A dealer in farm equipment supplies spraying contractors and growers who treat small orchards and terraced paddy. Tractors can't reach these plots, and a worker with a knapsack sprayer walks through his own mist. The dealer wants a folding multirotor spraying drone. One person brings it in the back of a small car, sets it up at the edge of the field and refills it between short flights.

It works in its own mist of pesticide and foliar feed, lands on mud and stubble, and is rinsed with a bucket. Users wear gloves and lose loose pieces in the grass. Whatever folds must stand without free play in flight, since looseness upsets the flight control. Packs must suit the six-cell chargers that customers already own.

The maker is a small light-metal workshop. It can't laminate carbon fibre, and it can take on dedicated moulds for two pieces at most.

| Need | Target or limit |
|---|---|
| Yearly volume | 200 |
| Liquid carried | 5 kg (5 litres) |
| Hover with a full tank | 9 minutes |
| Electrical supply | 22.2 V; 1,800 W mean in loaded hover |
| Mass with battery, tank empty | 10 kg at most |
| Folded, standing | within 500 x 520 x 800 mm high |
| Width over turning propellers, flying straight ahead | 1,500 mm at most |
| Total spray flow, set in flight | from 0.5 L/min or less to 0.7 L/min or more |
| Hard landing, full tank | 3 g, nothing bent |
| Set-up and packing | by hand, no tools, no loose pieces |
| Folding joints in flight | no free play |
| Spray mist and rinsing | no water left standing in housings |

**Design reasoning**

**What has to be lifted**

I allow 9 kg for the aircraft with its battery. With 5 kg of liquid it takes off at 14 kg, or 137 N. Gusts and climbing need a reserve, so I want about 1.8 times that: 62 N from each of four rotors, against 34 N in hover.

A 3 g landing loads the legs with 14 x 3 x 9.81 = 412 N. On stubble one foot can meet all of it, so each leg is sized for the whole.

**Rotors between battery and width**

Large discs save power, and the width limit stops them. Four 584 mm propellers sweep 1.07 m². Ideal hover power is 137 N x 7.3 m/s = 1,000 W. At an assumed 56% for blades, motors and controllers together, that makes 1,790 W.

- With 457 mm propellers the draw rises to about 2,290 W. Nine minutes then take 343 Wh and leave almost nothing in a 355 Wh pack.
- With 711 mm propellers and the same gaps, the width grows to about 1,600 mm.
- Six rotors could survive a dead motor. With the same total area and gaps they span at least 1,617 mm.

So there are four rotors, 541 mm from the centre. Neighbouring tips clear each other by 181 mm, and the width is 1,349 mm.

The pack is six cells, 16 Ah. Nine minutes at 1,800 W use 270 Wh, 76% of it.

Each bought outrunner drives its propeller directly. At 320 rpm/V it gives 0.030 N m per ampere. Hover needs about 0.96 N m of its rated 1.2. Its controller's 60 A give 1.8 N m, 5,200 rpm and 62 N. A reducer would only add mass and wear.

**Folding down, not sideways**

Each arm hinges 171 mm from the centre, and its pod ends 408 mm beyond the pin. Folded level along the frame's sides, the arms would reach 287 mm from the centre each way, 574 mm in all, which is too long. Folded down, they use the height that tank and legs already need. They swing 95 degrees, lean slightly inward, and stop about 70 mm above the ground. The blades fold back along the arms.

**An arm joint without play**

Full thrust puts 62 N x 0.37 m = 23 N m on the hinge. I let thrust close the joint. The arm's socket has a flange above the pin that swings up against the milled fork, so the lock needn't carry lift.

A plain locking pin would need clearance. At 40 mm from the hinge, 0.1 mm becomes 0.9 mm at the rotor. Instead, a hand knob on an M5 stud screws a sliding claw down over the flange's bevelled edge. The 45 degree lip catches an arm held up to 5 degrees low and draws it home in five turns. One spare turn, 0.8 mm, remains for wear. A hand torque of 1 N m gives about 1 kN of clamp. In a 3 g landing an arm of roughly 0.8 kg pulls with about 7 N m, or 190 N at the lip.

A spring lifts the opened claw, and a nut on the stud's tip keeps everything captive. Disc springs on the hinge pin brake the falling arm with 1 N m. Rinsing water would stand 7.6 mm deep in the claw's pocket, so a 3 mm hole at its floor lets it out through the fork's side, under the closed claw too.

**Frame, arms and legs in light alloy**

The frame is two 2 mm plates of 7075 aluminium, 42 mm apart, with the forks between them. The 23 N m becomes a pair of 520 N forces in the plates.

The arms are 25 x 1 mm 7075 tube. At the outer socket bolt, with its holes deducted, full thrust bends them with 56 MPa. Bought carbon tube would save only about 30 g an arm.

The legs are 16 x 1 mm 7075 tube, splayed 16.5 degrees for a track of 430 mm. They pass through the battery tray up to the frame, so one set of tubes carries tank, battery and frame. With 412 N on one foot, a leg sees at most about 360 MPa at its cross hole. That is above the yield of 6061, about 275 MPa, but below that of 7075, about 500 MPa. The hole's edges see about twice as much, though, and would yield. The collars' slits and bolts must be turned a quarter, so that the holes lie where bending hardly strains the leg. Foam sleeves on the skids soften the landing.

**Liquid low and central, battery above it**

The tank hangs under the tray, centred between the rotors, so that trim changes little as it empties. Its hopper runs to a sump. It is rotationally moulded in HDPE, one of the two moulds; welding it from sheet would put seams where it sloshes. Tray and pump hanger screw into blind bosses welded to the wall, which leaves only filler and outlet as openings. The filler leans out 35 degrees from under the frame, so spills run away from the battery.

Once unscrewed, the tank cap and the filter's bowl would be lost in the grass. A strap of 1 mm rubber ties each to the part that it screws on, and its eyes turn in grooves that the workshop cuts into the bought parts. The filter's screen clips into the bowl and comes out with it. That takes 31 mm and draws the eyes 44 mm apart; the strap between them is 58 mm long.

The battery slides in over a low lip and is strapped down between tank and frame. On the roof it would cover the electronics' hatch.

A bought diaphragm pump gives 1.2 L/min at 3 bar. Two flat fan nozzles under the rear motors pass 0.78 L/min at 3 bar and 0.45 at 1 bar. The pump's speed sets the flow.

**What 200 a year asks of the shapes**

Frame plates and panels, pod covers, tray and pump hanger are laser-cut, and bent where needed. Forks, sockets, mounts and leg fittings are milled; all but the forks have slit sleeves that cross bolts close on drawn tube. One collar serves at tray and frame by being turned over. The second mould makes the knob. Blades, motors, controllers, pump, filter, nozzles and most electronics are bought; the distribution board is made to our own layout.

**Leads and hoses across the hinge**

Each arm's two power cores and signal lead run through fork and tube. Unfolding pushes 22 mm of lead back into the frame, where a loop takes it up and a clip keeps the pull off the plug. The spray hoses run outside, tied to the rear arms.

Hover draws about 80 A and full throttle about 220 A. The battery's two plugs have opposite genders, so they can't be crossed. The compass stands on a mast at the rear, and the battery leads enter at the front.

**Building and servicing**

Legs, skids and tray come first, then the tank with its pump. The lower plate follows with forks and distribution board, then the finished arms. The harness goes up each tube before the cross bolts, which would block its plug. Upper plate, locks, hatch and propellers close the build.

The hatch opens the electronics, four screws open each pod, and the suction filter's bowl unscrews by hand and drains the tank.

**Check against the brief**

- Liquid: met; 5 litres, 5.3 to the brim.
- Hover time and power: to be tested; 9 minutes at about 1,800 W rest on the assumed 56%. Only 10 W are spare; a higher draw asks for larger propellers, for which the width has room.
- Supply: met, 22.2 V.
- Mass: 9.0 kg estimated against 10; to be weighed.
- Folded: met, 420 x 463 x 690 mm over end plugs, foam and antenna.
- Width: met, 1,349 mm.
- Flow: 0.45 to 0.78 L/min by the nozzles' rating; to be tested with water.
- Landing: to be tested once the legs' bolts are turned; the weak spots are the edges of the legs' cross holes and the 2 mm battery tray between legs and tank, whose bending must be worked out first.
- No tools: met; arms lock by hand knobs, and the battery by hook-and-loop straps and hand-pulled plugs. No loose pieces: to be tested; the tank cap and the filter's bowl hang on straps, and the filter's screen stays clipped in its bowl, but the straps' eyes sit only 1 mm deep on neck, elbow and bowl, and a pull with gloves mustn't draw them off. The filler's strainer only rests in its neck, and the opened battery straps in their slots; both must be fastened.
- No free play: to be tested after wear, also on the blades, whose eyes have 0.08 mm of clearance until their pull seats them.
- Mist and rinsing: to be tested; frame, pods and lock pockets have drains, but the frame's side panels and lead tunnels aren't sealed, so the bare distribution board needs a protective coating before release.

Two more weaknesses could hurt someone. A dead motor brings the aircraft down, on anyone below. The flight controller must be set to hold it to 5 m/s, to 6 m above the take-off point and inside a fence, and to cut all motors once it tilts past 60 degrees. If the cut takes half a second, the other three rotors' 186 N can drive the empty aircraft sideways from 5 to 15 m/s by then, and it comes down about 22 m away. With 3 m for the satellite fix and 4 m for braking, nobody may stand within 30 m of the fence, the pilot included. Each metre that the ground drops away adds about 1.5 m. The half second is to be tested.

The main supply has no fuse, since a blown one would do the same, so the flight controller watches the voltage. That can't keep a short from setting the pack on fire. The plus lead needs a fuse at its plug that carries the 220 A and opens only on a short, which would bring the aircraft down anyway. Protection against a short is therefore missed. At 10 milliohms for pack and leads a short draws about 2,500 A, and the fuse must be able to break that. The pack's resistance has to be measured, the fuse chosen by it, and a place found for a covered holder on the 100 mm of lead between plug and frame. The model that follows has neither this fuse nor those flight settings, and without fuse and fence the aircraft can't be released.

design.py (build123d, millimetres) builds the pieces and their assembly, and ends with product, the parts list, where each made piece names the folder of its shop programs. Its other words: bodies: what moves as one, the first standing still; joins: how the copies of a body hold; joints: a tree, each at 0 in the pose drawn; stops: copies that meet at the end of a range; followers: pushed along until they touch; springs: their two ends; cables: drawn only; order: each copy with the way it comes from, and how far; show: about six seconds of the product at work; carries: the load of its use; yearly: how many are made in a year; spec: the ratings, loads, sizes and flows of such a product; drives: what moves each axis; tools: tool points with their payload; balances: it walks, flies, swims or balances. Part 1 of 3:

FILE: design.py
"""Folding four-rotor crop sprayer, 5 kg class, standing folded on its skids. The nose is -x."""
import math

from build123d import *


# ---------------------------------------------------------------- sizes

# Threads: pitch and clearance hole by diameter
PITCH = {3: 0.5, 4: 0.7, 5: 0.8}
CLEAR = {3: 3.4, 4: 4.5, 5: 5.5}
LEAD_IN = 0.5
SLIP = 0.15  # play of a drawn tube in its slit sleeve, which the cross bolts close
SLIT = 1.5
CROSS_HOLE = 3.2

PLATE_T = 2
FRAME_Z = 476  # underside of the lower plate
FRAME_GAP = 42
FLOOR_Z = FRAME_Z + PLATE_T
CEILING_Z = FLOOR_Z + FRAME_GAP
ROOF_Z = CEILING_Z + PLATE_T
FRAME_HALF = 100
STUB_W = 39
PLATE_R = 5
DIAGONALS = (45, 135, 225, 315)  # rear right, front right, front left, rear left
REAR, FRONT = (0, 3), (1, 2)
BAY, BAY_R = 108, 20  # opening over the electronics
HATCH, HATCH_R, HATCH_GASKET_T, HATCH_GAP = 136, 28, 1, 0.7
POST_FLATS, POST_AT, POST_TAP = 5.5, 62, 10
BAY_DRAINS, BAY_DRAIN_D = ((90, 36), (-90, -36)), 4  # they drip clear of the battery
PANEL_T, PANEL_H, PANEL_AT, PANEL_BEND_R, PANEL_END = 1, 41.6, 98.5, 1, -21

# Arm hinge, about its pin: x outward, z up
HINGE_R, HINGE_Z = 171, 480
FOLD = 95
FORK_BACK, FORK_FACE, FORK_W = -43, 1, 36
FORK_BOTTOM, FORK_TOP = FLOOR_Z - HINGE_Z, CEILING_Z - HINGE_Z
EAR_R, EAR_BLEND = 6, 4.5
TUNNEL_W, TUNNEL_H, TUNNEL_Z, TUNNEL_R = 24, 20, 16, 6.5  # for the arm's leads
TUNNEL_TOP, TUNNEL_EDGE = TUNNEL_Z + TUNNEL_H / 2, 1
THROAT_X = -8.5  # the tunnel's floor ends here, clear of the knuckle
FORK_SCREW_Y, FORK_TAP = 15, 7
UPPER_SCREWS_X, LOWER_SCREWS_X = (-36, -8), (-36, -20)
UPPER_STUB_END, LOWER_STUB_END = 0, -15
PANEL_SCREW_X, PANEL_SCREW_Z = -29, 19
# The pin's journal slides in one ear, and two disc springs under its nut draw its shoulder onto the knuckle with 600 N.
# The bushes' flanges then brake the arm with 1 N m
PIN_D, PIN_JOURNAL, PIN_PLAY, PIN_FLOAT, PIN_THREAD_D, PIN_THREAD = 6, 8, 0.04, 0.4, 4, 8
PIN_HEAD_D, PIN_HEAD_H, PIN_FLATS, PIN_RELIEF = 10, 3, 8, (3, 1.6)
PIN_SHIM, PIN_SPRING, PIN_WASHER = (12, 6, 0.5), (12.5, 6.2, 0.7, 0.8), (9, 4.3, 0.8)  # outside, bore, thickness; the spring's height as fitted, 1 when free
PIN_SEAT = FORK_W / 2 + PIN_SHIM[2] + 2 * PIN_SPRING[3]  # the nut is tightened against a shoulder here
PIN_GRIP = FORK_W / 2 + PIN_FLOAT + PIN_SEAT
BUSH_D, BUSH_PRESS, BUSH_L, BUSH_FLANGE_D, BUSH_FLANGE_T = 8, 0.04, 9, 12, 1
BUSH_BORE, KNUCKLE_PLAY = PIN_D + 0.02, 0.2
KNUCKLE_W = TUNNEL_W - 2 * BUSH_FLANGE_T - KNUCKLE_PLAY
PIN_STEP = PIN_FLOAT + (FORK_W - TUNNEL_W) / 2 + KNUCKLE_PLAY

# Arm lock: the knob screws the claw's sloping lip down over the socket's flange
KNOB_X, LOCK_TURNS, SPARE_TURNS = -11, 5, 1  # the lip seats a turn before the claw reaches its pocket's floor
CLAW_TRAVEL = (LOCK_TURNS + SPARE_TURNS) * PITCH[5]
POCKET, POCKET_R, CLAW_SUNK = 16, 3.5, 6.8
POCKET_DEPTH = CLAW_SUNK + SPARE_TURNS * PITCH[5]
POCKET_DRAIN_X, POCKET_DRAIN_D = -13, 3  # between the side panel's end and the upper plate's screw
CLAW_PLAY, CLAW_BLOCK_H, CLAW_H, CLAW_NOSE, CLAW_LIP_Z = 0.08, POCKET_DEPTH + 0.2, 12.5, 20.5, 3.3
CLAW_Z = FORK_TOP - POCKET_DEPTH + CLAW_TRAVEL
WEDGE, WEDGE_H = 45, 4.4  # the lip draws home an arm that is held up to 5 degrees low
SPRING_D, SPRING_WIRE, SPRING_COILS, SPRING_FREE = 8, 0.7, 4, 16
SPRING_BORE, SPRING_BORE_DEPTH = 9, 8
SPRING_FITTED = CLAW_TRAVEL + SPRING_BORE_DEPTH
INSERT_D, INSERT_L, INSERT_Z = 6, 5, TUNNEL_TOP + 0.7  # a screw-locking wire insert keeps the knob from creeping, and its thread off the aluminium
STUD_COLLAR, STUD_NECK, STUD_HEAD = (10, 2), (5.5, 6), (7.5, 12)  # diameter, top. The steel collar bears on the claw; the knob only turns it
STUD_STOP = CLAW_Z + CLAW_H - TUNNEL_TOP  # a thin nut under the tunnel's roof stops the opened knob and keeps it captive
KNOB_NUT = (8, 2.5, 5)  # ISO 4035 M5, set with high-strength threadlocker
STUD_TIP_L, STUD_WAIST = KNOB_NUT[1] + 2 * LEAD_IN, (3.8, 12.6)  # the waist lets the collar follow the claw as it cocks in its pocket
KNOB_STEM = ((0, STUD_COLLAR[1]), (5.5, STUD_COLLAR[1]), (5.7, 5), (7.2, 9), (7.5, 14), (7, 16), (5, 17), (0, 17))
KNOB_WINGS = ((7, 9, 3.4), (12.5, 33, 4.2), (14, 36, 4.4), (16.5, 30, 3.4))  # height, span, thickness
KNOB_PARTING = 14

ARM_D, ARM_WALL, ARM_Z = 25, 1, 20
TUBE_START, TUBE_L = 8, 308
TUBE_END = TUBE_START + TUBE_L
SLEEVE_D, SLEEVE_FLATS, SLEEVE_GRIP, SLIT_L, CABLE_BORE = 30, 28, 48, 42, 21
ARM_BOLTS = (14, 38)  # from each end of the tube
FLANGE_T, FLANGE_LOW, FLANGE_R = 5, 9.5, 4
FLANGE_FRONT = FORK_FACE + FLANGE_T
KNUCKLE_BLEND, HEEL, HEEL_TOE, HEEL_FRONT, HEEL_KNEE = 3.5, 13, 8, 12, 4
SLEEVE_GROOVES, SLEEVE_GROOVE = (3, 14), (28.6, 2)  # from the mouth of the motor mount's sleeve; diameter, width
MOTOR_X = 370
POD_R, POD_NECK_X, POD_NECK_W, POD_BOTTOM, POD_TOP = 38, TUBE_END + 2, 42, 5, 36
POD_WALL, POD_DECK, POD_EDGE, POD_INSIDE_R = 2.5, 3, 1.5, 6.5
COVER_T, COVER_SCREW_R, COVER_SCREW_ANGLES, COVER_BOSS_R, COVER_TAP = 3, 34, (50, -50, 115, -115), 3.5, 7
VENT_AT, VENT, LEAD_SLOT, PHASE_PITCH = 23, (16, 7), (10, 24, 3), 4  # the deck's windows lie under the motor's; the plug of the phase leads passes the slot
COVER_VENTS, COVER_VENT_W = ((367, 20.5, 36), (374, 27, 22)), 3.5  # x, y, length: the motor draws its air in here, past the speed controller
SHAFT_HOLE, DRAIN_X, DRAIN_D, TIP_DRAIN_Z = 12, 325, 3, 30.5  # the cover drains the raised pod, its tip the folded one

# Motor 6010, bought
MOTOR_D, MOTOR_H, MOTOR_BASE_D, MOTOR_BASE_H, MOTOR_PCD = 66, 24, 64, 5.5, 30
STATOR_D, STATOR_H, STATOR_Z, SLOTS, POLES = 60, 10, 8, 12, 14
MOTOR_SHAFT, MOTOR_TUBE_D, MOTOR_TUBE_H, SPIGOT_H = 8, 20, 18, 4
BEARING_D, BEARING_W, BEARINGS_Z = 16, 5, (2.5, 13)
ESC, ESC_X, ESC_SCREW_AT, ESC_TAP = (54, 32, 10), 357, 20, 6  # the speed controller, screwed on its cover with heat paste
MR60, MR60_AT, MR60_POLES = (16, 20.8, 8.2), (22, -4), 6.2

# Propeller 23 x 8.8 inch: bought carbon blades, in balanced pairs, in a hub of the maker's
PIVOT_AT, PIVOT_HOLE, HUB_SCREW_AT, COUNTERSINK = 22, 4.2, 8, 9
BLADE_FOLD = 93.5
ROOT_W, ROOT_T, ROOT_L, ROOT_HOLE = 20, 5, 16, 8.05
BLADE_WASHER, BLADE_SPRING = (16, 8.2, 0.8), (16, 8.2, 0.4, 0.6)  # the disc spring, 0.9 high when free, presses with 140 N and sets the blade's friction
HUB_T, HUB_W, HUB_BLOCK_W, HUB_BLOCK_R, HUB_BLEND, HUB_PLATE_T, HUB_WAIST = 5, 18, 28, 2, 2.8, 3, 12
HUB_H = HUB_T + BLADE_SPRING[3] + ROOT_T + 2 * BLADE_WASHER[2]
# Each blade turns on a steel sleeve, which is seated in hub and plate and clamped solid between them: the bolt takes neither shear nor bending
SLEEVE_SEAT, SLEEVE_SUNK, SLEEVE_EDGE = 8, 1.2, 0.3
PIVOT_SLEEVE = (SLEEVE_SEAT - 0.03, PIVOT_HOLE, HUB_H - HUB_T + 2 * SLEEVE_SUNK)
TOE_IN = math.radians(BLADE_FOLD - 90)
HUB_BLOCK_L = 2 * (PIVOT_AT + HUB_BLOCK_R - (ROOT_W / 2 + HUB_BLOCK_R + (HUB_BLOCK_W / 2 - HUB_BLOCK_R) * math.sin(TOE_IN)) / math.cos(TOE_IN))
BLADE = (  # span, leading edge, trailing edge, twist, thickness, edge thickness, camber
    (ROOT_L, ROOT_W / 2, -ROOT_W / 2, 0, ROOT_T, ROOT_T, 0),
    (26, 10.5, -12, 3, 4.8, 3.7, 0.1),
    (38, 13, -17, 10, 4.6, 1.8, 0.6),
    (52, 16, -24, 17, 4.4, 1, 1.3),
    (68, 17, -28, 19.5, 4.4, 0.9, 1.7),
    (88, 17, -28, 18, 4.3, 0.9, 1.8),
    (112, 16, -26, 15, 4, 0.9, 1.7),
    (140, 14.5, -23, 12.5, 3.5, 0.8, 1.4),
    (170, 12.5, -19.5, 10.5, 2.9, 0.8, 1.1),
    (200, 10.5, -16, 9, 2.4, 0.8, 0.8),
    (228, 8.5, -13, 8, 1.9, 0.8, 0.6),
    (252, 7, -10, 7.5, 1.5, 0.8, 0.4),
    (264, 5.5, -8.5, 7, 1.3, 0.8, 0.3),
    (270, 3, -7, 7, 1.2, 0.8, 0.2),
)
AEROFOIL = ((0, 0), (0.06, 0.52), (0.16, 0.85), (0.32, 1), (0.52, 0.87), (0.76, 0.5), (1, 0))  # share of chord, of thickness
ROTOR_PARKED = (0, 0, -4, 0)

LEG_D, LEG_WALL, LEG_X, LEG_SPLAY, LEG_START, LEG_L = 16, 1, 78, 16.5, 10, 466
TRACK, SKID_L = 430, 414
FOAM_D, FOAM_BORE, FOAM_END = 33, 15.5, 210
SKID_Z = FOAM_D / 2
FITTING_D, FITTING_FLATS = 20, 19
TEE_H, TEE_SHOULDER, TEE_SLEEVE_D, TEE_BOLT_Z, TEE_SLIT_L = 36, 11, 19.6, 25, 20
COLLAR_FLANGE, COLLAR_R, COLLAR_T, COLLAR_H, COLLAR_BOLT_Z, COLLAR_SCREW_X, COLLAR_SLIT_L = (40, 22), 6, 8, 28, 18, 15, 16
LEG_TIES, LEG_TIE_LOOP = ((0, 425), (2, 405)), 10.2  # leg, height
LEGS = ((1, 1), (-1, 1), (-1, -1), (1, -1))

# Tank: 5 litres, and 5.3 to the brim
TANK_TOP, TANK_WALL, TANK_EDGE_R, TANK_BLEND = 359, 3, 8, 1.5
TANK = ((211, 55, 57, 22), (223, 72, 75, 31), (241, 89, 93, 41), (260, 100, 104, 46), (277, 106, 110, 48))  # height, half length, half width, corner
TANK_LEAN = (7, 7, 5, 2, 0)  # the hopper's sections lean toward the sump
TANK_BOTTOM, TANK_SHOULDER = TANK[0][0], TANK[-1][0]
FLANK, FLANK_Z, FLANK_DEPTH, FLANK_SLOPE = (88, 42), 308, 3, 7
PLAQUE, PLAQUE_Z, PLAQUE_H, PLAQUE_SLOPE = (28, 38), 327, 1.5, 3  # on the front
SUMP_X, SUMP_D, SUMP_Z = 20, 50, 197
OUTLET_D, OUTLET_THREAD, OUTLET_HOLE, BOSS_FLANGE, SEAL_T, SEAL_SQUEEZE = 14, 10, 20, (30, 3), 1.5, 0.3
OUTLET_Z = SUMP_Z - BOSS_FLANGE[1] - SEAL_T + SEAL_SQUEEZE
# The filler leans out from under the frame, so that a funnel stands in it and what is spilt runs away from the battery
NECK_AT, NECK_TILT, SNOUT_D, SNOUT_L, SNOUT_EDGE_R, SNOUT_BLEND = (112, 0, 362), 35, 66, 70, 5, 3
NECK_D, NECK_BORE, NECK_H, NECK_PITCH = 45, 39, 18, 3
NECK_HOLE, NECK_FLANGE, STRAINER_SEAT = 43, (54, 3), 41.5  # the strainer lies sunk, so that the gasket seals on the neck itself
CAP_D, CAP_H, CAP_T, STRAINER_T, GASKET_T, GASKET_SQUEEZE, GASKET_BORE = 56, 18, 3, 1, 2, 0.4, 36
TANK_BOSS_D, TANK_BOSS_H, TANK_BOSS_TAP = 22, 9, 7.5  # blind bosses, spin-welded on the unpierced wall
TANK_SCREWS = tuple((sx * 62, sy * 66) for sx, sy in LEGS)
TRAY_T, TRAY_Z, TRAY_HALF, TRAY_SIDE, TRAY_LUG = 2, TANK_TOP + TANK_BOSS_H, 100, 93, (44, 128)
FILLER_GAP, FILLER_GAP_X, TRAY_WINDOW, TRAY_WINDOW_X = 88, 102, 60, -76
STOP_W, STOP_Y, STOP_BEND_R, STOP_HEIGHTS = 50, 96, 2, ((-1, 22), (1, 10))  # side, height: the battery goes in over the low lip, up to the high stop
TRAY_TOP = TRAY_Z + TRAY_T

# Pump, hoses and nozzles
HANGER_X, HANGER_T, HANGER_W, HANGER_BEND_R, HANGER_Z = -6, 1.5, 58, 1.5, 164
HANGER_HALF, HANGER_TAB, HANGER_SCREW_X, HANGER_SCREW_Y = 29, 49, 20, 40
HANGER_TOP = TANK_BOTTOM - TANK_BOSS_H
PUMP_FOOT_X, PUMP_FOOT_W, PUMP_SCREW_Y = -22, 24, 14
PUMP_Z, PUMP_HEAD_X, PUMP_HEAD, PUMP_MOTOR_D, PUMP_END_X, PUMP_THROW = HANGER_Z - 25, -62, (38, 44, 44), 38, 24, 1.5
PORT_Z, PORT_D, PORT_REACH, HOSE_SUNK, OUTLET_PORT_Y = 178, 16, 24, 14, -17
FILTER_D, FILTER_NECK, FILTER_ROOM, BOWL_X, BOWL_L, SCREEN_D, SCREEN_X = 22, (19, 8), 16, 16, 32, 11, -7
CLIP_D, CLIP_DEPTH = 11.6, 5  # a bead on the screen snaps into a cup in the bowl
# Straps keep the tank's cap and the filter's bowl. Their eyes turn in grooves, which the workshop cuts into the bought parts
EYE_RIM, EYE_T, EYE_GROOVE, EYE_PLAY, TETHER_W = 3, 1, 1.4, 0.2, 8
CAP_EYES, CAP_GROOVE_Z, CAP_SLACK = (43, 51), -15.6, 48  # on the neck, on the cap
BOWL_EYE, ELBOW_GROOVE_X, BOWL_GROOVE_Z, BOWL_SLACK = 20, 13.2, 10, 32
HOSE_D, HOSE_BORE, BRANCH_D = 10, 6.5, 6
HOSE_LOOP_X, HOSE_LOOP_Y = 114, -66
MANIFOLD_AT, MANIFOLD_DROP, MANIFOLD_H, MANIFOLD_REACH, MANIFOLD_SCREW_Y = (89, -30), 12, 36, 19, 9
STALK_X, STALK_D, STALK_L, STALK_TAP, STALK_SUNK = 394, 12, 75, 12, 12
STALK_SQUARE, STALK_SQUARE_R, STALK_SQUARE_H, STALK_PLAY, STALK_WASHER = 8, 1.5, 2.7, 0.2, (15, 5.3, 1)  # the square in the cover and the cross bolt in the valve set the fan across the line of flight
VALVE_SOCKET_D, VALVE_FLATS = 17, 15.4
NOZZLE_Z = POD_BOTTOM - COVER_T - STALK_L
NOZZLE_INLET, NOZZLE_BODY_H, BAYONET_LUG, TIP_STRAINER = (-20, -20), 28, 3, (9, 10)
BRANCH_Y, TIES_X = 15.7, (110, 225)

# Battery and electronics
BATTERY, BATTERY_X, BATTERY_EDGE_R, BATTERY_PAD_T = (76, 190, 65), -6, 3, 2
BATTERY_Z = TRAY_TOP + BATTERY_PAD_T
BATTERY_PLUG_AT, BATTERY_PLUG, BATTERY_POLES, BATTERY_PIN, BATTERY_SOCKET_L = (72, 24), (12, 26), 14, 7, 10  # AS150 single-pole plugs
BATTERY_SHROUD, BATTERY_NOSE = 10, 9.8  # the poles have opposite genders, so they can't be crossed: the pack's minus is a shrouded pin
BALANCE_AT, BALANCE_PLUG = (72, 48), (8, 20, 6)  # JST-XH, seven pins, for the charger
STRAP_W, STRAP_T, STRAP_Y = 25, 0.8, 44
BOARD_HALF, BOARD_T, BOARD_SCREW_AT, BOARD_HOLE, STANDOFF_LOW, STANDOFF_HIGH = 49, 2.4, 28, 3.2, 10, 12
BOARD_Z = FLOOR_Z + STANDOFF_LOW
BOARD_TOP = BOARD_Z + BOARD_T
XT60_AT, XT60, XT60_POLES = 40, (18, 15.5, 8.2), 7.2
XT30_AT, XT30, XT30_POLES = (11, 41), (16, 10.2, 5.2), 5
BATTERY_PADS, LINK_AT = ((-39, 11), (-39, -11)), (42, -8)
BATTERY_PAD_HOLE, XT60_HOLE, XT30_HOLE, PLUG_GRIP = 4.4, 2.7, 1.9, 0.03
DECK_Z, DECK, DECK_R = BOARD_TOP + STANDOFF_HIGH, 68, 20
CONTROLLER, CONTROLLER_PAD_T = (44, 36, 13), 2
CONTROLLER_Z = DECK_Z + PLATE_T + CONTROLLER_PAD_T
RECEIVER, RECEIVER_AT, WHIP_X, WHIP_D, WHIP_L = (40, 22, 10), (26, -78), 14, 4, 50
LAMP, LAMP_AT = (32, 24, 12), (-12, -78)
PUMP_HOLE, MAST_HOLE = ((11, 82), 12), ((86, -60), 10)  # place, diameter
SUPPLY_HOLES, SUPPLY_HOLE, SUPPLY_LEAD = ((-79, 40), (-79, 22)), 14, 6.5  # each battery plug passes its hole
ARM_LEAD, HOLDER_AT, HOLDER_HOLE, HOLDER_W, HOLDER_POLES = 4.5, 77, 4.8, 4, 5.6
LOOP_AT, LOOP_R, LOOP_RISE = 85, 17, 9  # the loop in each arm's leads takes up the 22 mm that unfolding pushes back into the frame
PORT_DEPTH = 3

# Antenna mast
MAST_X, MAST_D, MAST_SUNK = 88, 5, 12
MAST_FOOT_D, MAST_FOOT_T, MAST_POST_D, MAST_FOOT_H, MAST_TAP = 20, 3, 11, 28, 8
SEAT_D, SEAT_T, SEAT_H, ANTENNA_Z, ANTENNA_D, ANTENNA_H, GRUB_AT = 32, 2, 16, 680, 58, 11, 6
# A pin in the foot, a flat under each set screw and two screws off the centre line keep the compass pointing forward
MAST_PIN, MAST_PIN_AT, MAST_FLAT, MAST_FLAT_L = (2, 6), 7.8, 0.8, 8
SEAT_SUNK, SEAT_SCREW_R, SEAT_SCREW_ANGLE, ANTENNA_TAP = 1, 12.5, 120, 5
MAST_Z = ROOF_Z + MAST_FOOT_H - MAST_SUNK
MAST_L = ANTENNA_Z - SEAT_H + MAST_SUNK - MAST_Z

CUT, KEEP = Mode.SUBTRACT, Mode.INTERSECT
UP, DOWN = (Align.CENTER, Align.CENTER, Align.MIN), (Align.CENTER, Align.CENTER, Align.MAX)


def sin(angle):
    return math.sin(math.radians(angle))


def cos(angle):
    return math.cos(math.radians(angle))


def tan(angle):
    return math.tan(math.radians(angle))


def polar(radius, angle):
    return radius * cos(angle), radius * sin(angle)


def on_diagonal(angle, along, across):
    return along * cos(angle) - across * sin(angle), along * sin(angle) + across * cos(angle)


def leg_y(z):
    return TRACK / 2 - (z - SKID_Z) * tan(LEG_SPLAY)


def up_leg(z):
    return (z - SKID_Z) / cos(LEG_SPLAY)


def fork_screws(xs):
    return [(x, side * FORK_SCREW_Y) for x in xs for side in (1, -1)]


def stub_screws(xs):
    return [on_diagonal(angle, HINGE_R + x, y) for angle in DIAGONALS for x, y in fork_screws(xs)]


def collar_screws(z):
    return [(sx * LEG_X + side * COLLAR_SCREW_X, sy * leg_y(z)) for sx, sy in LEGS for side in (1, -1)]


POSTS = [polar(POST_AT, 90 * k) for k in range(4)]
BOARD_SCREWS = [polar(BOARD_SCREW_AT, 90 * k) for k in range(4)]
MANIFOLD_SCREWS = [(MANIFOLD_AT[0], MANIFOLD_AT[1] + side * MANIFOLD_SCREW_Y) for side in (1, -1)]
SEAT_SCREWS = [polar(SEAT_SCREW_R, side * SEAT_SCREW_ANGLE) for side in (1, -1)]
HOLDERS = [polar(HOLDER_AT, angle) for angle in DIAGONALS]
ESC_SCREWS = [(ESC_X + side * ESC_SCREW_AT, 0) for side in (1, -1)]
NECK = Pos(NECK_AT) * Rot(0, NECK_TILT, 0)
MOTOR_SCREWS = [polar(MOTOR_PCD / 2, angle) for angle in DIAGONALS]
COVER_SCREWS = [(MOTOR_X + COVER_SCREW_R * cos(angle), COVER_SCREW_R * sin(angle)) for angle in COVER_SCREW_ANGLES]
SOCKET_BOLTS = [TUBE_START + x for x in ARM_BOLTS]
MOUNT_BOLTS = [TUBE_END - x for x in ARM_BOLTS]
LEG_BOLTS = (TEE_BOLT_Z, up_leg(TRAY_TOP) + COLLAR_BOLT_Z, up_leg(FRAME_Z) - COLLAR_BOLT_Z)


# ---------------------------------------------------------------- features that many pieces share

def rod(d, at, way, length, mode=Mode.ADD):
    with Locations(Plane(origin=at, z_dir=way)):
        Cylinder(d / 2, length, align=UP, mode=mode)


def lead_in(d, at, way, size=LEAD_IN):
    with Locations(Plane(origin=at, z_dir=way)):
        Cone(d / 2 + size, d / 2, size, align=UP, mode=CUT)


def eye_groove(d, at, way):
    """A groove round a turned piece, for the eye of a strap."""
    with BuildSketch(Plane(origin=at, z_dir=way)) as groove:
        Circle(2 * d)
        Circle(d / 2, mode=CUT)
    extrude(groove.sketch, amount=EYE_GROOVE, mode=CUT)


def tapped(d, at, way, depth):
    """A blind thread, drilled three pitches deeper."""
    core, drilled = d - PITCH[d], depth + 3 * PITCH[d]
    rod(d, at, way, depth, CUT)
    rod(core, at, way, drilled, CUT)
    with Locations(Plane(origin=Vector(at) + Vector(way) * drilled, z_dir=way)):
        Cone(core / 2, 0, core / 2 * tan(20), align=UP, mode=CUT)


def holes(d, places):
    with Locations(*places):
        Circle(d / 2, mode=CUT)


def corners(sketch, test):
    return sketch.vertices().filter_by(lambda v: test(v.X, v.Y))


def turned(points):
    with BuildSketch(Plane.XZ) as profile:
        Polygon(*points, align=None)
    return profile.sketch


def flatted(plane, d, flats, rotation=0):
    """A sleeve's section: round, with two flats for the cross bolt's head and nut."""
    with BuildSketch(plane) as section:
        Circle(d / 2)
        Rectangle(d + 2, flats, rotation=rotation, mode=KEEP)
    return section.sketch


def across_arm(x):
    return Plane(origin=(x, 0, ARM_Z), x_dir=(0, 1, 0), z_dir=(1, 0, 0))


# ---------------------------------------------------------------- centre frame

def frame_outline(stub_end):
    with BuildSketch() as outline:
        Rectangle(2 * FRAME_HALF, 2 * FRAME_HALF)
        for angle in DIAGONALS[:2]:
            Rectangle(2 * (HINGE_R + stub_end), STUB_W, rotation=angle)
        fillet(outline.vertices(), PLATE_R)
    return outline.sketch


def make_lower_plate():
    with BuildPart() as plate:
        with BuildSketch():
            add(frame_outline(LOWER_STUB_END))
            holes(CLEAR[3], stub_screws(LOWER_SCREWS_X) + POSTS + BOARD_SCREWS + MANIFOLD_SCREWS)
            holes(CLEAR[4], collar_screws(FRAME_Z))
            holes(WHIP_D + 2, [(RECEIVER_AT[0] + WHIP_X, RECEIVER_AT[1]), LAMP_AT])
            holes(SUPPLY_HOLE, SUPPLY_HOLES)
            holes(PUMP_HOLE[1], [PUMP_HOLE[0]])
            holes(HOLDER_HOLE, HOLDERS)
            holes(BAY_DRAIN_D, BAY_DRAINS)
        extrude(amount=PLATE_T)
    return plate.part


def make_upper_plate():
    with BuildPart() as plate:
        with BuildSketch():
            add(frame_outline(UPPER_STUB_END))
            RectangleRounded(BAY, BAY, BAY_R, mode=CUT)
            with PolarLocations(HINGE_R + KNOB_X + POCKET / 2, 4, DIAGONALS[0]):
                RectangleRounded(2 * POCKET + 2, POCKET + 2, POCKET_R + 1, mode=CUT)  # room for the claw
            holes(CLEAR[3], stub_screws(UPPER_SCREWS_X) + POSTS)
            holes(CLEAR[4], [(MAST_X, 0)])
            holes(MAST_PIN[0] + 0.2, [(MAST_X, MAST_PIN_AT)])
            holes(MAST_HOLE[1], [MAST_HOLE[0]])
        extrude(amount=PLATE_T)
    return plate.part


def make_hatch():
    with BuildPart() as hatch:
        with BuildSketch():
            RectangleRounded(HATCH, HATCH, HATCH_R)
            holes(CLEAR[3], POSTS)
        extrude(amount=PLATE_T)
    return hatch.part


def make_hatch_gasket():
    with BuildPart() as gasket:
        with BuildSketch():
            RectangleRounded(HATCH - 1, HATCH - 1, HATCH_R)
            RectangleRounded(BAY + 1, BAY + 1, BAY_R, mode=CUT)
            holes(CLEAR[3], POSTS)
        extrude(amount=HATCH_GASKET_T)
    return gasket.part


def make_deck():
    with BuildPart() as deck:
        with BuildSketch():
            RectangleRounded(DECK, DECK, DECK_R)
            holes(CLEAR[3], BOARD_SCREWS)
        extrude(amount=PLATE_T)
    return deck.part


PANEL_KNEE = PANEL_AT - FORK_W / 2 / cos(45)  # where a wing leaves the flat
PANEL_WING = HINGE_R + PANEL_END - (PANEL_AT / cos(45) - FORK_W / 2)


def make_side_panel():
    """Its inner face lies on z = 0; the wings rise toward the outside and lie on the forks."""
    tip = (PANEL_KNEE + PANEL_WING * cos(45), PANEL_WING * sin(45))
    outer_tip, outer_knee = (tip[0] - PANEL_T * sin(45), tip[1] + PANEL_T * cos(45)), (PANEL_KNEE - PANEL_T * tan(22.5), PANEL_T)
    half = [(PANEL_KNEE, 0), tip, outer_tip, outer_knee]
    screw = PANEL_WING + PANEL_SCREW_X - PANEL_END
    with BuildPart() as panel:
        with BuildSketch(Plane.XZ) as section:
            Polygon(*half, *[(-x, z) for x, z in half[::-1]], align=None)
            fillet(corners(section, lambda x, z: abs(z) < 0.01), PANEL_BEND_R + PANEL_T)
            fillet(corners(section, lambda x, z: abs(z - PANEL_T) < 0.01), PANEL_BEND_R)
        extrude(amount=PANEL_H / 2, both=True)
        for side in (1, -1):
            rod(CLEAR[3], (side * (PANEL_KNEE + screw * cos(45)), 0, screw * sin(45)), (-side, 0, 1), PANEL_T + 1, CUT)
    return panel.part


# ---------------------------------------------------------------- arm hinge and lock

def make_fork():
    with BuildPart() as fork:
        with BuildSketch(Plane.XZ) as side:
            with Locations((FORK_BACK, FORK_BOTTOM)):
                Rectangle(FORK_FACE - FORK_BACK, FRAME_GAP, align=Align.MIN)
            Circle(EAR_R)
            fillet(corners(side, lambda x, z: abs(math.hypot(x, z) - EAR_R) < 0.01 and x < EAR_R - 1), EAR_BLEND)
        extrude(amount=FORK_W / 2, both=True)
        with BuildSketch(Plane.YZ):  # the arm's leads run through
            with Locations((0, TUNNEL_Z)):
                RectangleRounded(TUNNEL_W, TUNNEL_H, TUNNEL_R)
        extrude(amount=-FORK_BACK, both=True, mode=CUT)
        chamfer(fork.faces().sort_by(Axis.X)[0].inner_wires()[0].edges(), TUNNEL_EDGE)
        with Locations((THROAT_X, 0, TUNNEL_Z)):
            Box(3 * EAR_R, TUNNEL_W, FRAME_GAP, align=(Align.MIN, Align.CENTER, Align.MAX), mode=CUT)
        with BuildSketch(Plane.XY.offset(FORK_TOP)):  # guides the claw
            with Locations((KNOB_X, 0)):
                RectangleRounded(POCKET, POCKET, POCKET_R)
        extrude(amount=-POCKET_DEPTH, mode=CUT)
        chamfer(fork.faces().sort_by(Axis.Z)[-1].inner_wires()[0].edges(), LEAD_IN)
        rod(INSERT_D, (KNOB_X, 0, TUNNEL_Z), (0, 0, 1), FORK_TOP, CUT)
        rod(POCKET_DRAIN_D, (POCKET_DRAIN_X, -FORK_W / 2, FORK_TOP - POCKET_DEPTH + 1), (0, 1, 0), (FORK_W - POCKET) / 2 + 1, CUT)  # drains the pocket
        for d, x, z in ((PIN_D, 0, 0), (3, PANEL_SCREW_X, PANEL_SCREW_Z)):
            rod(d, (x, -FORK_W / 2, z), (0, 1, 0), FORK_W, CUT)
        rod(PIN_JOURNAL, (0, 0, 0), (0, 1, 0), FORK_W, CUT)
        lead_in(PIN_JOURNAL, (0, FORK_W / 2, 0), (0, -1, 0))
        for x, y in fork_screws(UPPER_SCREWS_X):
            tapped(3, (x, y, FORK_TOP), (0, 0, -1), FORK_TAP)
        for x, y in fork_screws(LOWER_SCREWS_X):
            tapped(3, (x, y, FORK_BOTTOM), (0, 0, 1), FORK_TAP)
    return fork.part


def heel_x(z):
    """The heel's face, which lies under the fork when the arm is folded."""
    return (z * cos(FOLD) - FORK_BOTTOM) / sin(FOLD)


def make_socket():
    sleeve_end = TUBE_START + SLEEVE_GRIP
    with BuildPart() as socket:
        with BuildSketch(Plane.XZ) as knuckle:
            Polygon((FORK_FACE, 0), (heel_x(0), 0), (heel_x(-HEEL), -HEEL), (HEEL_TOE, -HEEL), (HEEL_FRONT, -HEEL_KNEE), (HEEL_FRONT, ARM_Z), (FORK_FACE, ARM_Z), align=None)
            Circle(EAR_R)
            fillet(corners(knuckle, lambda x, z: abs(math.hypot(x, z) - EAR_R) < 0.01 and 0 < x < EAR_R - 1), KNUCKLE_BLEND)
        extrude(amount=KNUCKLE_W / 2, both=True)
        with BuildSketch(Plane.YZ.offset(FORK_FACE)) as flange:  # thrust presses it against the fork
            with Locations((0, FLANGE_LOW)):
                Rectangle(FORK_W, FORK_TOP - FLANGE_LOW, align=(Align.CENTER, Align.MIN))
            fillet(flange.vertices().group_by(Axis.Y)[-1], FLANGE_R)
        extrude(amount=FLANGE_T)
        with BuildSketch(Plane.XZ):  # the bevel that the claw draws on
            Polygon((FLANGE_FRONT, FORK_TOP - WEDGE_H), (FLANGE_FRONT, FORK_TOP), (FLANGE_FRONT - WEDGE_H * tan(WEDGE), FORK_TOP), align=None)
        extrude(amount=FORK_W, both=True, mode=CUT)
        extrude(flatted(across_arm(FLANGE_FRONT), SLEEVE_D, SLEEVE_FLATS), amount=sleeve_end - FLANGE_FRONT)
        with Locations((FLANGE_FRONT, 0, FLANGE_LOW)):  # roots the heel in the sleeve
            Box(HEEL_FRONT - FLANGE_FRONT, SLEEVE_D, ARM_Z - FLANGE_LOW, align=(Align.MIN, Align.CENTER, Align.MIN))
        rod(ARM_D + SLIP, (TUBE_START, 0, ARM_Z), (1, 0, 0), SLEEVE_GRIP, CUT)
        lead_in(ARM_D + SLIP, (sleeve_end, 0, ARM_Z), (-1, 0, 0))
        rod(CABLE_BORE, (-EAR_R, 0, ARM_Z), (1, 0, 0), sleeve_end, CUT)
        lead_in(CABLE_BORE, (FORK_FACE, 0, ARM_Z), (1, 0, 0))
        with BuildSketch(Plane.XZ):
            with Locations((sleeve_end, ARM_Z)):
                SlotOverall(2 * SLIT_L, SLIT)
        extrude(amount=SLEEVE_D, both=True, mode=CUT)
        for x in SOCKET_BOLTS:
            rod(CROSS_HOLE, (x, 0, 0), (0, 0, 1), FORK_TOP, CUT)
        rod(BUSH_D, (0, -KNUCKLE_W / 2, 0), (0, 1, 0), KNUCKLE_W, CUT)
        for side in (1, -1):
            lead_in(BUSH_D, (0, side * KNUCKLE_W / 2, 0), (0, -side, 0))
    return socket.part


def pin_profile():
    shank, journal, head = (PIN_D - PIN_PLAY) / 2, (PIN_JOURNAL - PIN_PLAY) / 2, PIN_HEAD_D / 2
    screw, relief, end = PIN_THREAD_D / 2, PIN_RELIEF[0] / 2, -PIN_GRIP - PIN_THREAD
    return [(0, end), (screw - LEAD_IN, end), (screw, end + LEAD_IN), (screw, -PIN_GRIP - PIN_RELIEF[1]), (relief, -PIN_GRIP - PIN_RELIEF[1]), (relief, -PIN_GRIP), (shank - 0.2, -PIN_GRIP),
            (shank, 0.2 - PIN_GRIP), (shank, -PIN_STEP), (journal, -PIN_STEP), (journal, 0), (head, 0), (head, PIN_HEAD_H - LEAD_IN), (head - LEAD_IN, PIN_HEAD_H), (0, PIN_HEAD_H)]


def make_hinge_pin():
    with BuildPart() as pin:
        revolve(turned(pin_profile()), Axis.Z)
        with Locations((0, PIN_FLATS, 0), (0, -PIN_FLATS, 0)):  # spanner flats
            Box(PIN_HEAD_D, PIN_FLATS, PIN_HEAD_H, align=UP, mode=CUT)
    return pin.part


def lip_x(z):
    """The lip's sloping face, which lies on the flange's bevel when the claw is down."""
    return FLANGE_FRONT - KNOB_X - (z + WEDGE_H - CLAW_SUNK) * tan(WEDGE)


def make_claw():
    block = POCKET - CLAW_PLAY
    with BuildPart() as claw:
        with BuildSketch(Plane.XY.offset(CLAW_LIP_Z)):
            with Locations((-block / 2, 0)):
                RectangleRounded(CLAW_NOSE + block / 2, block, POCKET_R, align=(Align.MIN, Align.CENTER))
        extrude(amount=CLAW_H - CLAW_LIP_Z)
        chamfer(claw.faces().sort_by(Axis.Z)[-1].edges(), 1)
        with BuildSketch(Plane.XZ):
            Polygon((0, CLAW_LIP_Z), (lip_x(CLAW_LIP_Z), CLAW_LIP_Z), (lip_x(CLAW_BLOCK_H), CLAW_BLOCK_H), (0, CLAW_BLOCK_H), align=None)
        extrude(amount=block, both=True, mode=CUT)
        with BuildSketch():
            RectangleRounded(block, block, POCKET_R)
        extrude(amount=CLAW_BLOCK_H)
        rod(SPRING_BORE, (0, 0, 0), (0, 0, 1), SPRING_BORE_DEPTH, CUT)
        lead_in(SPRING_BORE, (0, 0, 0), (0, 0, 1))
        rod(CLEAR[5], (0, 0, 0), (0, 0, 1), CLAW_H, CUT)
    return claw.part


def make_claw_spring():
    return ring(SPRING_D, SPRING_D - 2 * SPRING_WIRE, SPRING_FITTED)


def stud_profile():
    """In the knob's coordinates, from the tip: M5, waist, collar, neck and knurled head."""
    waist, end = STUD_WAIST[0] / 2, -STUD_STOP - STUD_TIP_L
    (collar, collar_top), (neck, neck_top), (head, head_top) = [(d / 2, z) for d, z in (STUD_COLLAR, STUD_NECK, STUD_HEAD)]
    return [(0, end), (2.5 - LEAD_IN, end), (2.5, end + LEAD_IN), (2.5, -STUD_WAIST[1]), (waist, -STUD_WAIST[1]), (waist, 0),
            (collar, 0), (collar, collar_top), (neck, collar_top), (neck, neck_top), (head, neck_top), (head, head_top), (0, head_top)]


def make_knob_stud():
    with BuildPart() as stud:
        revolve(turned(stud_profile()), Axis.Z)
    return stud.part


def make_knob(pocket=True):
    stud = make_knob_stud()
    with BuildPart() as knob:
        for z, span, thickness in KNOB_WINGS:
            with BuildSketch(Plane.XY.offset(z)):
                SlotOverall(span, thickness)
        loft(ruled=True)
        revolve(turned(KNOB_STEM), Axis.Z)
        if pocket:
            add(stud, mode=CUT)
    return knob.part


# ---------------------------------------------------------------- arm

def make_arm_tube():
    with BuildPart() as tube:
        rod(ARM_D, (0, 0, 0), (1, 0, 0), TUBE_L)
        rod(ARM_D - 2 * ARM_WALL, (0, 0, 0), (1, 0, 0), TUBE_L, CUT)
        for x in SOCKET_BOLTS + MOUNT_BOLTS:
            rod(CROSS_HOLE, (x - TUBE_START, 0, -ARM_D), (0, 0, 1), 2 * ARM_D, CUT)
    return tube.part


def pod_outline(inset=0, corner=0):
    """A drop: round under the motor, narrowing to the neck."""
    back, half = MOTOR_X - POD_NECK_X, POD_NECK_W / 2
    touch = 180 - math.degrees(math.atan2(half, back) + math.acos(POD_R / math.hypot(back, half)))
    radius, neck = POD_R - inset, POD_NECK_X + inset
    x, y = polar(radius, touch)
    neck_half = (radius - (neck - MOTOR_X) * cos(touch)) / sin(touch)
    with BuildSketch() as outline:
        with BuildLine():
            Polyline((MOTOR_X + x, y), (neck, neck_half), (neck, -neck_half), (MOTOR_X + x, -y))
            ThreePointArc((MOTOR_X + x, -y), (MOTOR_X + radius, 0), (MOTOR_X + x, y))
        make_face()
        if corner:
            fillet(outline.vertices().group_by(Axis.X)[0], corner)
    return outline.sketch


def make_motor_mount():
    sleeve_end, inside = TUBE_END - SLEEVE_GRIP, pod_outline(POD_WALL, POD_INSIDE_R)
    with BuildPart() as mount:
        with BuildSketch(Plane.XY.offset(POD_BOTTOM)):
            add(pod_outline())
        extrude(amount=POD_TOP - POD_BOTTOM)
        chamfer(mount.faces().sort_by(Axis.Z)[-1].edges(), POD_EDGE)
        with BuildSketch(Plane.XY.offset(POD_BOTTOM)) as bay:  # holds the speed controller
            add(inside)
            holes(2 * COVER_BOSS_R, COVER_SCREWS)
            fillet(corners(bay, lambda x, y: any(abs(math.dist((x, y), at) - COVER_BOSS_R) < 0.01 for at in COVER_SCREWS) and inside.wire().distance_to((x, y, 0)) < 0.01), POD_INSIDE_R)
        extrude(amount=POD_TOP - POD_DECK - POD_BOTTOM, mode=CUT)
        with BuildSketch(Plane(origin=(MOTOR_X, 0, POD_TOP))):
            Circle(SHAFT_HOLE / 2)
            with Locations(*MOTOR_SCREWS):
                Circle(CLEAR[4] / 2)
            with Locations((VENT_AT, 0)):
                RectangleRounded(*LEAD_SLOT)
            with PolarLocations(VENT_AT, 3, 90, 270):
                SlotOverall(*VENT, rotation=90)
        extrude(amount=-POD_DECK, mode=CUT)
        rod(DRAIN_D, (MOTOR_X + POD_R, 0, TIP_DRAIN_Z), (-1, 0, 0), 2 * POD_WALL, CUT)
        extrude(flatted(across_arm(sleeve_end), SLEEVE_D, SLEEVE_FLATS), amount=POD_NECK_X - sleeve_end)
        for x in SLEEVE_GROOVES:
            with BuildSketch(across_arm(sleeve_end + x)):
                Circle(SLEEVE_D)
                Circle(SLEEVE_GROOVE[0] / 2, mode=CUT)
            extrude(amount=SLEEVE_GROOVE[1], mode=CUT)
        rod(ARM_D + SLIP, (sleeve_end, 0, ARM_Z), (1, 0, 0), SLEEVE_GRIP, CUT)
        lead_in(ARM_D + SLIP, (sleeve_end, 0, ARM_Z), (1, 0, 0))
        rod(CABLE_BORE, (TUBE_END, 0, ARM_Z), (1, 0, 0), 10, CUT)
        with Locations((sleeve_end, 0, ARM_Z)):
            Box(2 * SLIT_L, 2 * SLEEVE_D, SLIT, mode=CUT)
        for x in MOUNT_BOLTS:
            rod(CROSS_HOLE, (x, 0, 0), (0, 0, 1), POD_TOP, CUT)
        for x, y in COVER_SCREWS:
            tapped(3, (x, y, POD_BOTTOM), (0, 0, 1), COVER_TAP)
    return mount.part


def make_pod_cover():
    with BuildPart() as cover:
        with BuildSketch():
            add(pod_outline(corner=COVER_T))
            holes(CLEAR[3], COVER_SCREWS + ESC_SCREWS)
            with Locations((STALK_X, 0)):  # takes the nozzle stalk on the rear arms, square to the line of flight
                RectangleRounded(STALK_SQUARE + STALK_PLAY, STALK_SQUARE + STALK_PLAY, STALK_SQUARE_R, rotation=DIAGONALS[0], mode=CUT)
            for x, y, length in COVER_VENTS:
                with Locations((x, y), (x, -y)):
                    SlotOverall(length, COVER_VENT_W, mode=CUT)
            holes(DRAIN_D, [(DRAIN_X, 0)])
        extrude(amount=COVER_T)
    return cover.part


STALK_END, STALK_BOLT_Z = -STALK_L - STALK_SUNK, -STALK_L - STALK_SUNK / 2


def make_stalk():
    with BuildPart() as stalk:
        Cylinder(STALK_D / 2, -STALK_END, align=DOWN)
        chamfer(stalk.faces().sort_by(Axis.Z)[0].edges(), LEAD_IN)
        with BuildSketch():
            RectangleRounded(STALK_SQUARE, STALK_SQUARE, STALK_SQUARE_R)
        extrude(amount=STALK_SQUARE_H)
        tapped(5, (0, 0, STALK_SQUARE_H), (0, 0, -1), STALK_TAP)
        rod(CROSS_HOLE, (0, -STALK_D, STALK_BOLT_Z), (0, 1, 0), 2 * STALK_D, CUT)
    return stalk.part


# ---------------------------------------------------------------- propeller

PIVOTS = [(PIVOT_AT, 0), (-PIVOT_AT, 0)]
HUB_SCREWS = [(HUB_SCREW_AT, 0), (-HUB_SCREW_AT, 0)]


def make_hub():
    with BuildPart() as hub:
        with BuildSketch() as plan:
            SlotCenterToCenter(2 * PIVOT_AT, HUB_W)
            RectangleRounded(HUB_BLOCK_L, HUB_BLOCK_W, HUB_BLOCK_R)
            fillet(corners(plan, lambda x, y: abs(abs(y) - HUB_W / 2) < 0.01 and abs(x) < PIVOT_AT - 1), HUB_BLEND)
        extrude(amount=HUB_T)
        with BuildSketch():  # stops the folding blades
            RectangleRounded(HUB_BLOCK_L, HUB_BLOCK_W, HUB_BLOCK_R)
        extrude(amount=HUB_H)
        with BuildSketch():
            Circle(MOTOR_SHAFT / 2)
            with Locations(*HUB_SCREWS):
                Circle(CLEAR[3] / 2)
            with Locations(*PIVOTS):
                Circle(PIVOT_HOLE / 2)
        extrude(amount=HUB_H, mode=CUT)
        lead_in(MOTOR_SHAFT, (0, 0, 0), (0, 0, 1))
        for x, y in PIVOTS:
            lead_in(PIVOT_HOLE, (x, y, 0), (0, 0, 1), (COUNTERSINK - PIVOT_HOLE) / 2)  # for ISO 10642 M4
            rod(SLEEVE_SEAT, (x, y, HUB_T), (0, 0, -1), SLEEVE_SUNK, CUT)
    return hub.part


def make_hub_plate():
    with BuildPart() as plate:
        with BuildSketch() as plan:
            Rectangle(2 * PIVOT_AT, HUB_WAIST)
            with Locations(*PIVOTS, (0, 0)):
                Circle(HUB_W / 2)
            fillet(corners(plan, lambda x, y: abs(abs(y) - HUB_WAIST / 2) < 0.01), HUB_T)
            holes(PIVOT_HOLE, PIVOTS)
            holes(CLEAR[3], HUB_SCREWS)
        extrude(amount=HUB_PLATE_T)
        for x, y in PIVOTS:
            rod(SLEEVE_SEAT, (x, y, 0), (0, 0, 1), SLEEVE_SUNK, CUT)
    return plate.part


def make_pivot_sleeve():
    outside, bore, length = PIVOT_SLEEVE
    with BuildPart() as sleeve:
        Cylinder(outside / 2, length, align=UP)
        chamfer(sleeve.edges().filter_by(GeomType.CIRCLE), SLEEVE_EDGE)
        Cylinder(bore / 2, length, align=UP, mode=CUT)
    return sleeve.part


def aerofoil(row, hand, side):
    """Points (y, z) from leading to trailing edge: side 1 on the back, -1 on the face."""
    span, lead, trail, twist, thickness, edge, camber = row
    points = []
    for along, full in AEROFOIL:
        y = lead + (trail - lead) * along
        points.append((hand * y * cos(twist), y * sin(twist) + 4 * camber * along * (1 - along) + side * (edge + (thickness - edge) * full) / 2))
    return points


def blade(hand):
    with BuildPart() as part:
        for row in BLADE:
            back, face = aerofoil(row, hand, 1), aerofoil(row, hand, -1)
            with BuildSketch(Plane.YZ.offset(row[0])):
                with BuildLine():
                    Spline(*back)
                    Line(back[-1], face[-1])
                    Spline(*face[::-1])
                    Line(face[0], back[0])
                make_face()
        loft()
        with BuildSketch():
            Circle(ROOT_W / 2)
            Rectangle(ROOT_L, ROOT_W, align=(Align.MIN, Align.CENTER))
            Circle(ROOT_HOLE / 2, mode=CUT)
        extrude(amount=ROOT_T / 2, both=True)
    return part.part


def make_blade_ccw():
    return blade(1)


def make_blade_cw():
    return blade(-1)


# ---------------------------------------------------------------- landing gear

def make_leg():
    with BuildPart() as leg:
        rod(LEG_D, (0, 0, LEG_START), (0, 0, 1), LEG_L)
        rod(LEG_D - 2 * LEG_WALL, (0, 0, LEG_START), (0, 0, 1), LEG_L, CUT)
        for z in LEG_BOLTS:
            rod(CROSS_HOLE, (0, -LEG_D, z), (0, 1, 0), 2 * LEG_D, CUT)
    return leg.part


def make_skid():
    with BuildPart() as skid:
        rod(LEG_D, (-SKID_L / 2, 0, 0), (1, 0, 0), SKID_L)
        rod(LEG_D - 2 * LEG_WALL, (-SKID_L / 2, 0, 0), (1, 0, 0), SKID_L, CUT)
        for x in (LEG_X, -LEG_X):
            rod(CROSS_HOLE, (x, -LEG_D, 0), (0, 1, 0), 2 * LEG_D, CUT)
    return skid.part


MIDDLE_FOAM_L, END_FOAM_L = 2 * LEG_X - FITTING_D, FOAM_END - LEG_X - FITTING_D / 2


def make_middle_foam():
    return ring(FOAM_D, FOAM_BORE, MIDDLE_FOAM_L)


def make_end_foam():
    return ring(FOAM_D, FOAM_BORE, END_FOAM_L)


def make_foot_tee():
    with BuildPart() as tee:
        with BuildSketch(Plane.YZ):
            Circle(FITTING_FLATS / 2)
            Rectangle(FITTING_FLATS, TEE_SHOULDER, align=(Align.CENTER, Align.MIN))
        extrude(amount=FITTING_D / 2, both=True)
        extrude(flatted(Plane.XY.offset(TEE_SHOULDER), TEE_SLEEVE_D, FITTING_FLATS), amount=TEE_H - TEE_SHOULDER)
        rod(LEG_D + SLIP, (-FITTING_D / 2, 0, 0), (1, 0, 0), FITTING_D, CUT)
        rod(LEG_D + SLIP, (0, 0, LEG_START), (0, 0, 1), TEE_H, CUT)
        lead_in(LEG_D + SLIP, (0, 0, TEE_H), (0, 0, -1))
        for side in (1, -1):
            lead_in(LEG_D + SLIP, (side * FITTING_D / 2, 0, 0), (-side, 0, 0))
        with Locations((0, 0, TEE_H)):
            Box(2 * FITTING_D, SLIT, 2 * TEE_SLIT_L, mode=CUT)
        Box(2 * FITTING_D, SLIT, FITTING_D, align=DOWN, mode=CUT)
        for z in (0, TEE_BOLT_Z):
            rod(CROSS_HOLE, (0, -FITTING_D, z), (0, 1, 0), 2 * FITTING_D, CUT)
    return tee.part

def make_collar():
    """Holds a leg under the frame, or the tray on a leg. Its face is cut at the leg's splay."""
    normal = Vector(0, sin(LEG_SPLAY), cos(LEG_SPLAY))
    with BuildPart() as collar:
        with BuildSketch(Plane.XY.offset(-COLLAR_T)):
            RectangleRounded(*COLLAR_FLANGE, COLLAR_R)
        extrude(amount=2 * COLLAR_T)
        split(bisect_by=Plane(origin=(0, 0, 0), z_dir=normal), keep=Keep.BOTTOM)
        extrude(flatted(Plane.XY.offset(-COLLAR_H), FITTING_D, FITTING_FLATS), amount=COLLAR_H - COLLAR_T)
        rod(LEG_D + SLIP, (0, 0, -COLLAR_H), (0, 0, 1), 2 * COLLAR_H, CUT)
        lead_in(LEG_D + SLIP, (0, 0, -COLLAR_H), (0, 0, 1))
        with Locations((0, 0, -COLLAR_H)):
            Box(2 * FITTING_D, SLIT, 2 * COLLAR_SLIT_L, mode=CUT)
        rod(CROSS_HOLE, (0, -FITTING_D, -COLLAR_BOLT_Z), (0, 1, 0), 2 * FITTING_D, CUT)
        for side in (1, -1):
            rod(4, (side * COLLAR_SCREW_X, 0, 0), -normal, 2 * COLLAR_T, CUT)
    return collar.part


# ---------------------------------------------------------------- tank

def hopper_rows(wall):
    """The hopper's sections, set in by wall square to its slope."""
    rows = []
    for k, (z, x, y, r) in enumerate(TANK):
        low, high = TANK[max(k - 1, 0)], TANK[min(k + 1, len(TANK) - 1)]
        inset = wall * math.hypot(1, (high[1] - low[1]) / (high[0] - low[0])) if z < TANK_SHOULDER else wall
        rows.append((z, x - inset, y - inset, r - inset))
    return rows


def tank_snout(wall):
    with BuildPart() as snout:
        Cylinder(SNOUT_D / 2 - wall, SNOUT_L, align=DOWN)
        fillet(snout.faces().sort_by(Axis.Z)[-1].edges(), SNOUT_EDGE_R - wall)
    return snout.part


def tank_body(wall):
    """The outside (wall 0), or the room inside."""
    rows = hopper_rows(wall)
    _, x, y, r = rows[-1]
    snout = NECK * Pos(0, 0, -wall) * tank_snout(wall)
    with BuildPart() as body:
        for lean, (z, half_x, half_y, corner) in zip(TANK_LEAN, rows):
            with BuildSketch(Plane(origin=(lean, 0, z))):
                RectangleRounded(2 * half_x, 2 * half_y, corner)
        loft()
        if wall:
            split(bisect_by=Plane.XY.offset(TANK_BOTTOM + wall))
        with BuildSketch(Plane.XY.offset(TANK_SHOULDER)):
            RectangleRounded(2 * x, 2 * y, r)
        extrude(amount=TANK_TOP - wall - TANK_SHOULDER)
        for end in (0, -1):
            fillet(body.faces().sort_by(Axis.Z)[end].edges(), TANK_EDGE_R - wall)
        grown = 2 * wall * tan(math.degrees(math.atan2(FLANK_DEPTH, FLANK_SLOPE)) / 2)
        for side in (1, -1):  # a sunk panel stiffens each flank
            for depth, less in ((0, 0), (FLANK_DEPTH, 2 * FLANK_SLOPE)):
                with BuildSketch(Plane(origin=(0, side * (y - depth), FLANK_Z), x_dir=(1, 0, 0), z_dir=(0, side, 0))):
                    RectangleRounded(FLANK[0] + grown - less, FLANK[1] + grown - less, 12 + (grown - less) / 2)
            loft(mode=CUT)
        shrunk = 2 * wall * tan(math.degrees(math.atan2(PLAQUE_H, PLAQUE_SLOPE)) / 2)
        for height, less in ((0, shrunk), (PLAQUE_H, shrunk + 2 * PLAQUE_SLOPE)):
            with BuildSketch(Plane(origin=(-x - height, 0, PLAQUE_Z), x_dir=(0, 1, 0), z_dir=(1, 0, 0))):
                RectangleRounded(PLAQUE[0] - less, PLAQUE[1] - less, 7 - less / 2)
        loft()
        add(snout)
        fillet(body.edges(Select.NEW), SNOUT_BLEND + wall)
        rod(SUMP_D - 2 * wall, (SUMP_X, 0, SUMP_Z + wall), (0, 0, 1), TANK_BOTTOM + 2 * TANK_WALL - SUMP_Z)
        fillet(body.faces().sort_by(Axis.Z)[0].edges(), 6 - wall)
        fillet(body.edges().filter_by(GeomType.CIRCLE).filter_by(lambda e: math.dist(e.arc_center, (SUMP_X, 0, TANK_BOTTOM + wall)) < 0.01), TANK_BLEND + wall)
    return body.part


HANGER_SCREWS = [(HANGER_X + sx * HANGER_SCREW_X, sy * HANGER_SCREW_Y) for sx, sy in LEGS]


def make_tank():
    outside, room = tank_body(0), tank_body(TANK_WALL)
    with BuildPart() as tank:
        add(outside)
        add(room, mode=CUT)
        rod(OUTLET_HOLE, (SUMP_X, 0, SUMP_Z), (0, 0, 1), TANK_WALL + 1, CUT)
        rod(NECK_HOLE, NECK_AT, (-sin(NECK_TILT), 0, -cos(NECK_TILT)), TANK_WALL + 1, CUT)
    return tank.part


def make_cap_gasket():
    return ring(NECK_D - 0.5, GASKET_BORE, GASKET_T)


STRAP_X = (BATTERY[0] + STRAP_T) / 2


def tray_plan():
    """The flat of the tray, as far as the bends of its two stops."""
    with BuildSketch() as plan:
        Rectangle(2 * TRAY_HALF, 2 * TRAY_SIDE)
        with Locations((TRAY_HALF - TRAY_LUG[0] / 2, 0), (TRAY_LUG[0] / 2 - TRAY_HALF, 0)):
            Rectangle(TRAY_LUG[0], 2 * TRAY_LUG[1])
        with Locations((FILLER_GAP_X, 0)):  # room for the fingers round the cap
            Circle(FILLER_GAP / 2, mode=CUT)
        with Locations((TRAY_WINDOW_X - TRAY_WINDOW / 2, 0)):
            SlotCenterToCenter(TRAY_WINDOW, TRAY_WINDOW, mode=CUT)
        fillet(corners(plan, lambda x, y: abs(x) > TRAY_HALF - 0.01 or abs(y) > TRAY_SIDE - 0.01), 8)
        with Locations(*[(sx * LEG_X, sy * leg_y(TRAY_Z + TRAY_T / 2)) for sx, sy in LEGS]):
            SlotOverall(LEG_D + 3, LEG_D + 1, rotation=90, mode=CUT)
        holes(CLEAR[4], collar_screws(TRAY_TOP))
        holes(CLEAR[5], TANK_SCREWS)
        with Locations((BATTERY_X, 0)):
            Rectangle(STOP_W, 2 * (STOP_Y - STOP_BEND_R))
            with GridLocations(2 * STRAP_X + 2, 2 * STRAP_Y, 2, 2):
                SlotOverall(STRAP_W + 5, 3, rotation=90, mode=CUT)
    return plan.sketch


def make_tray():
    root, back = STOP_Y - STOP_BEND_R - 1, STOP_Y + TRAY_T
    with BuildPart() as tray:
        extrude(tray_plan(), amount=TRAY_T)
        for side, height in STOP_HEIGHTS:
            with BuildSketch(Plane(origin=(BATTERY_X, 0, 0), x_dir=(0, side, 0), z_dir=(side, 0, 0))) as stop:
                Polygon((root, 0), (back, 0), (back, height), (STOP_Y, height), (STOP_Y, TRAY_T), (root, TRAY_T), align=None)
                fillet(corners(stop, lambda y, z: math.dist((y, z), (back, 0)) < 0.01), STOP_BEND_R + TRAY_T)
                fillet(corners(stop, lambda y, z: math.dist((y, z), (STOP_Y, TRAY_T)) < 0.01), STOP_BEND_R)
            extrude(amount=STOP_W / 2, both=True)
    return tray.part


def make_battery_pad():
    with BuildPart() as pad:
        with BuildSketch():
            RectangleRounded(BATTERY[0] - 4, BATTERY[1] - 4, 6)
        extrude(amount=BATTERY_PAD_T)
    return pad.part


def make_controller_pad():
    with BuildPart() as pad:
        with BuildSketch():
            RectangleRounded(CONTROLLER[0] - 2, CONTROLLER[1] - 2, 3)
        extrude(amount=CONTROLLER_PAD_T)
    return pad.part


HANGER_H = HANGER_TOP - HANGER_Z


def make_hanger():
    t, h, inner = HANGER_T, HANGER_H, HANGER_HALF - HANGER_T
    half = [(HANGER_HALF, 0), (HANGER_HALF, h - t), (HANGER_TAB, h - t), (HANGER_TAB, h), (inner, h), (inner, t)]
    with BuildPart() as hanger:
        with BuildSketch(Plane.YZ) as section:
            Polygon(*half, *[(-y, z) for y, z in half[::-1]], align=None)
            for picked, radius in (((half[0], half[4]), HANGER_BEND_R + t), ((half[1], half[5]), HANGER_BEND_R)):
                fillet(corners(section, lambda y, z: any(math.dist((abs(y), z), at) < 0.01 for at in picked)), radius)
        extrude(amount=HANGER_W / 2, both=True)
        for side in (1, -1):
            rod(CLEAR[4], (PUMP_FOOT_X - HANGER_X, side * PUMP_SCREW_Y, 0), (0, 0, 1), t, CUT)
        for x, y in HANGER_SCREWS:
            rod(CLEAR[5], (x - HANGER_X, y, h), (0, 0, -1), t, CUT)
    return hanger.part


# ---------------------------------------------------------------- mast and board

def mast_foot_profile():
    base, post = MAST_FOOT_D / 2, MAST_POST_D / 2
    return [(0, 0), (base, 0), (base, MAST_FOOT_T - 1), (base - 1, MAST_FOOT_T), (post + 1, MAST_FOOT_T), (post, MAST_FOOT_T + 1), (post, MAST_FOOT_H - 3), (post - 1.5, MAST_FOOT_H), (0, MAST_FOOT_H)]
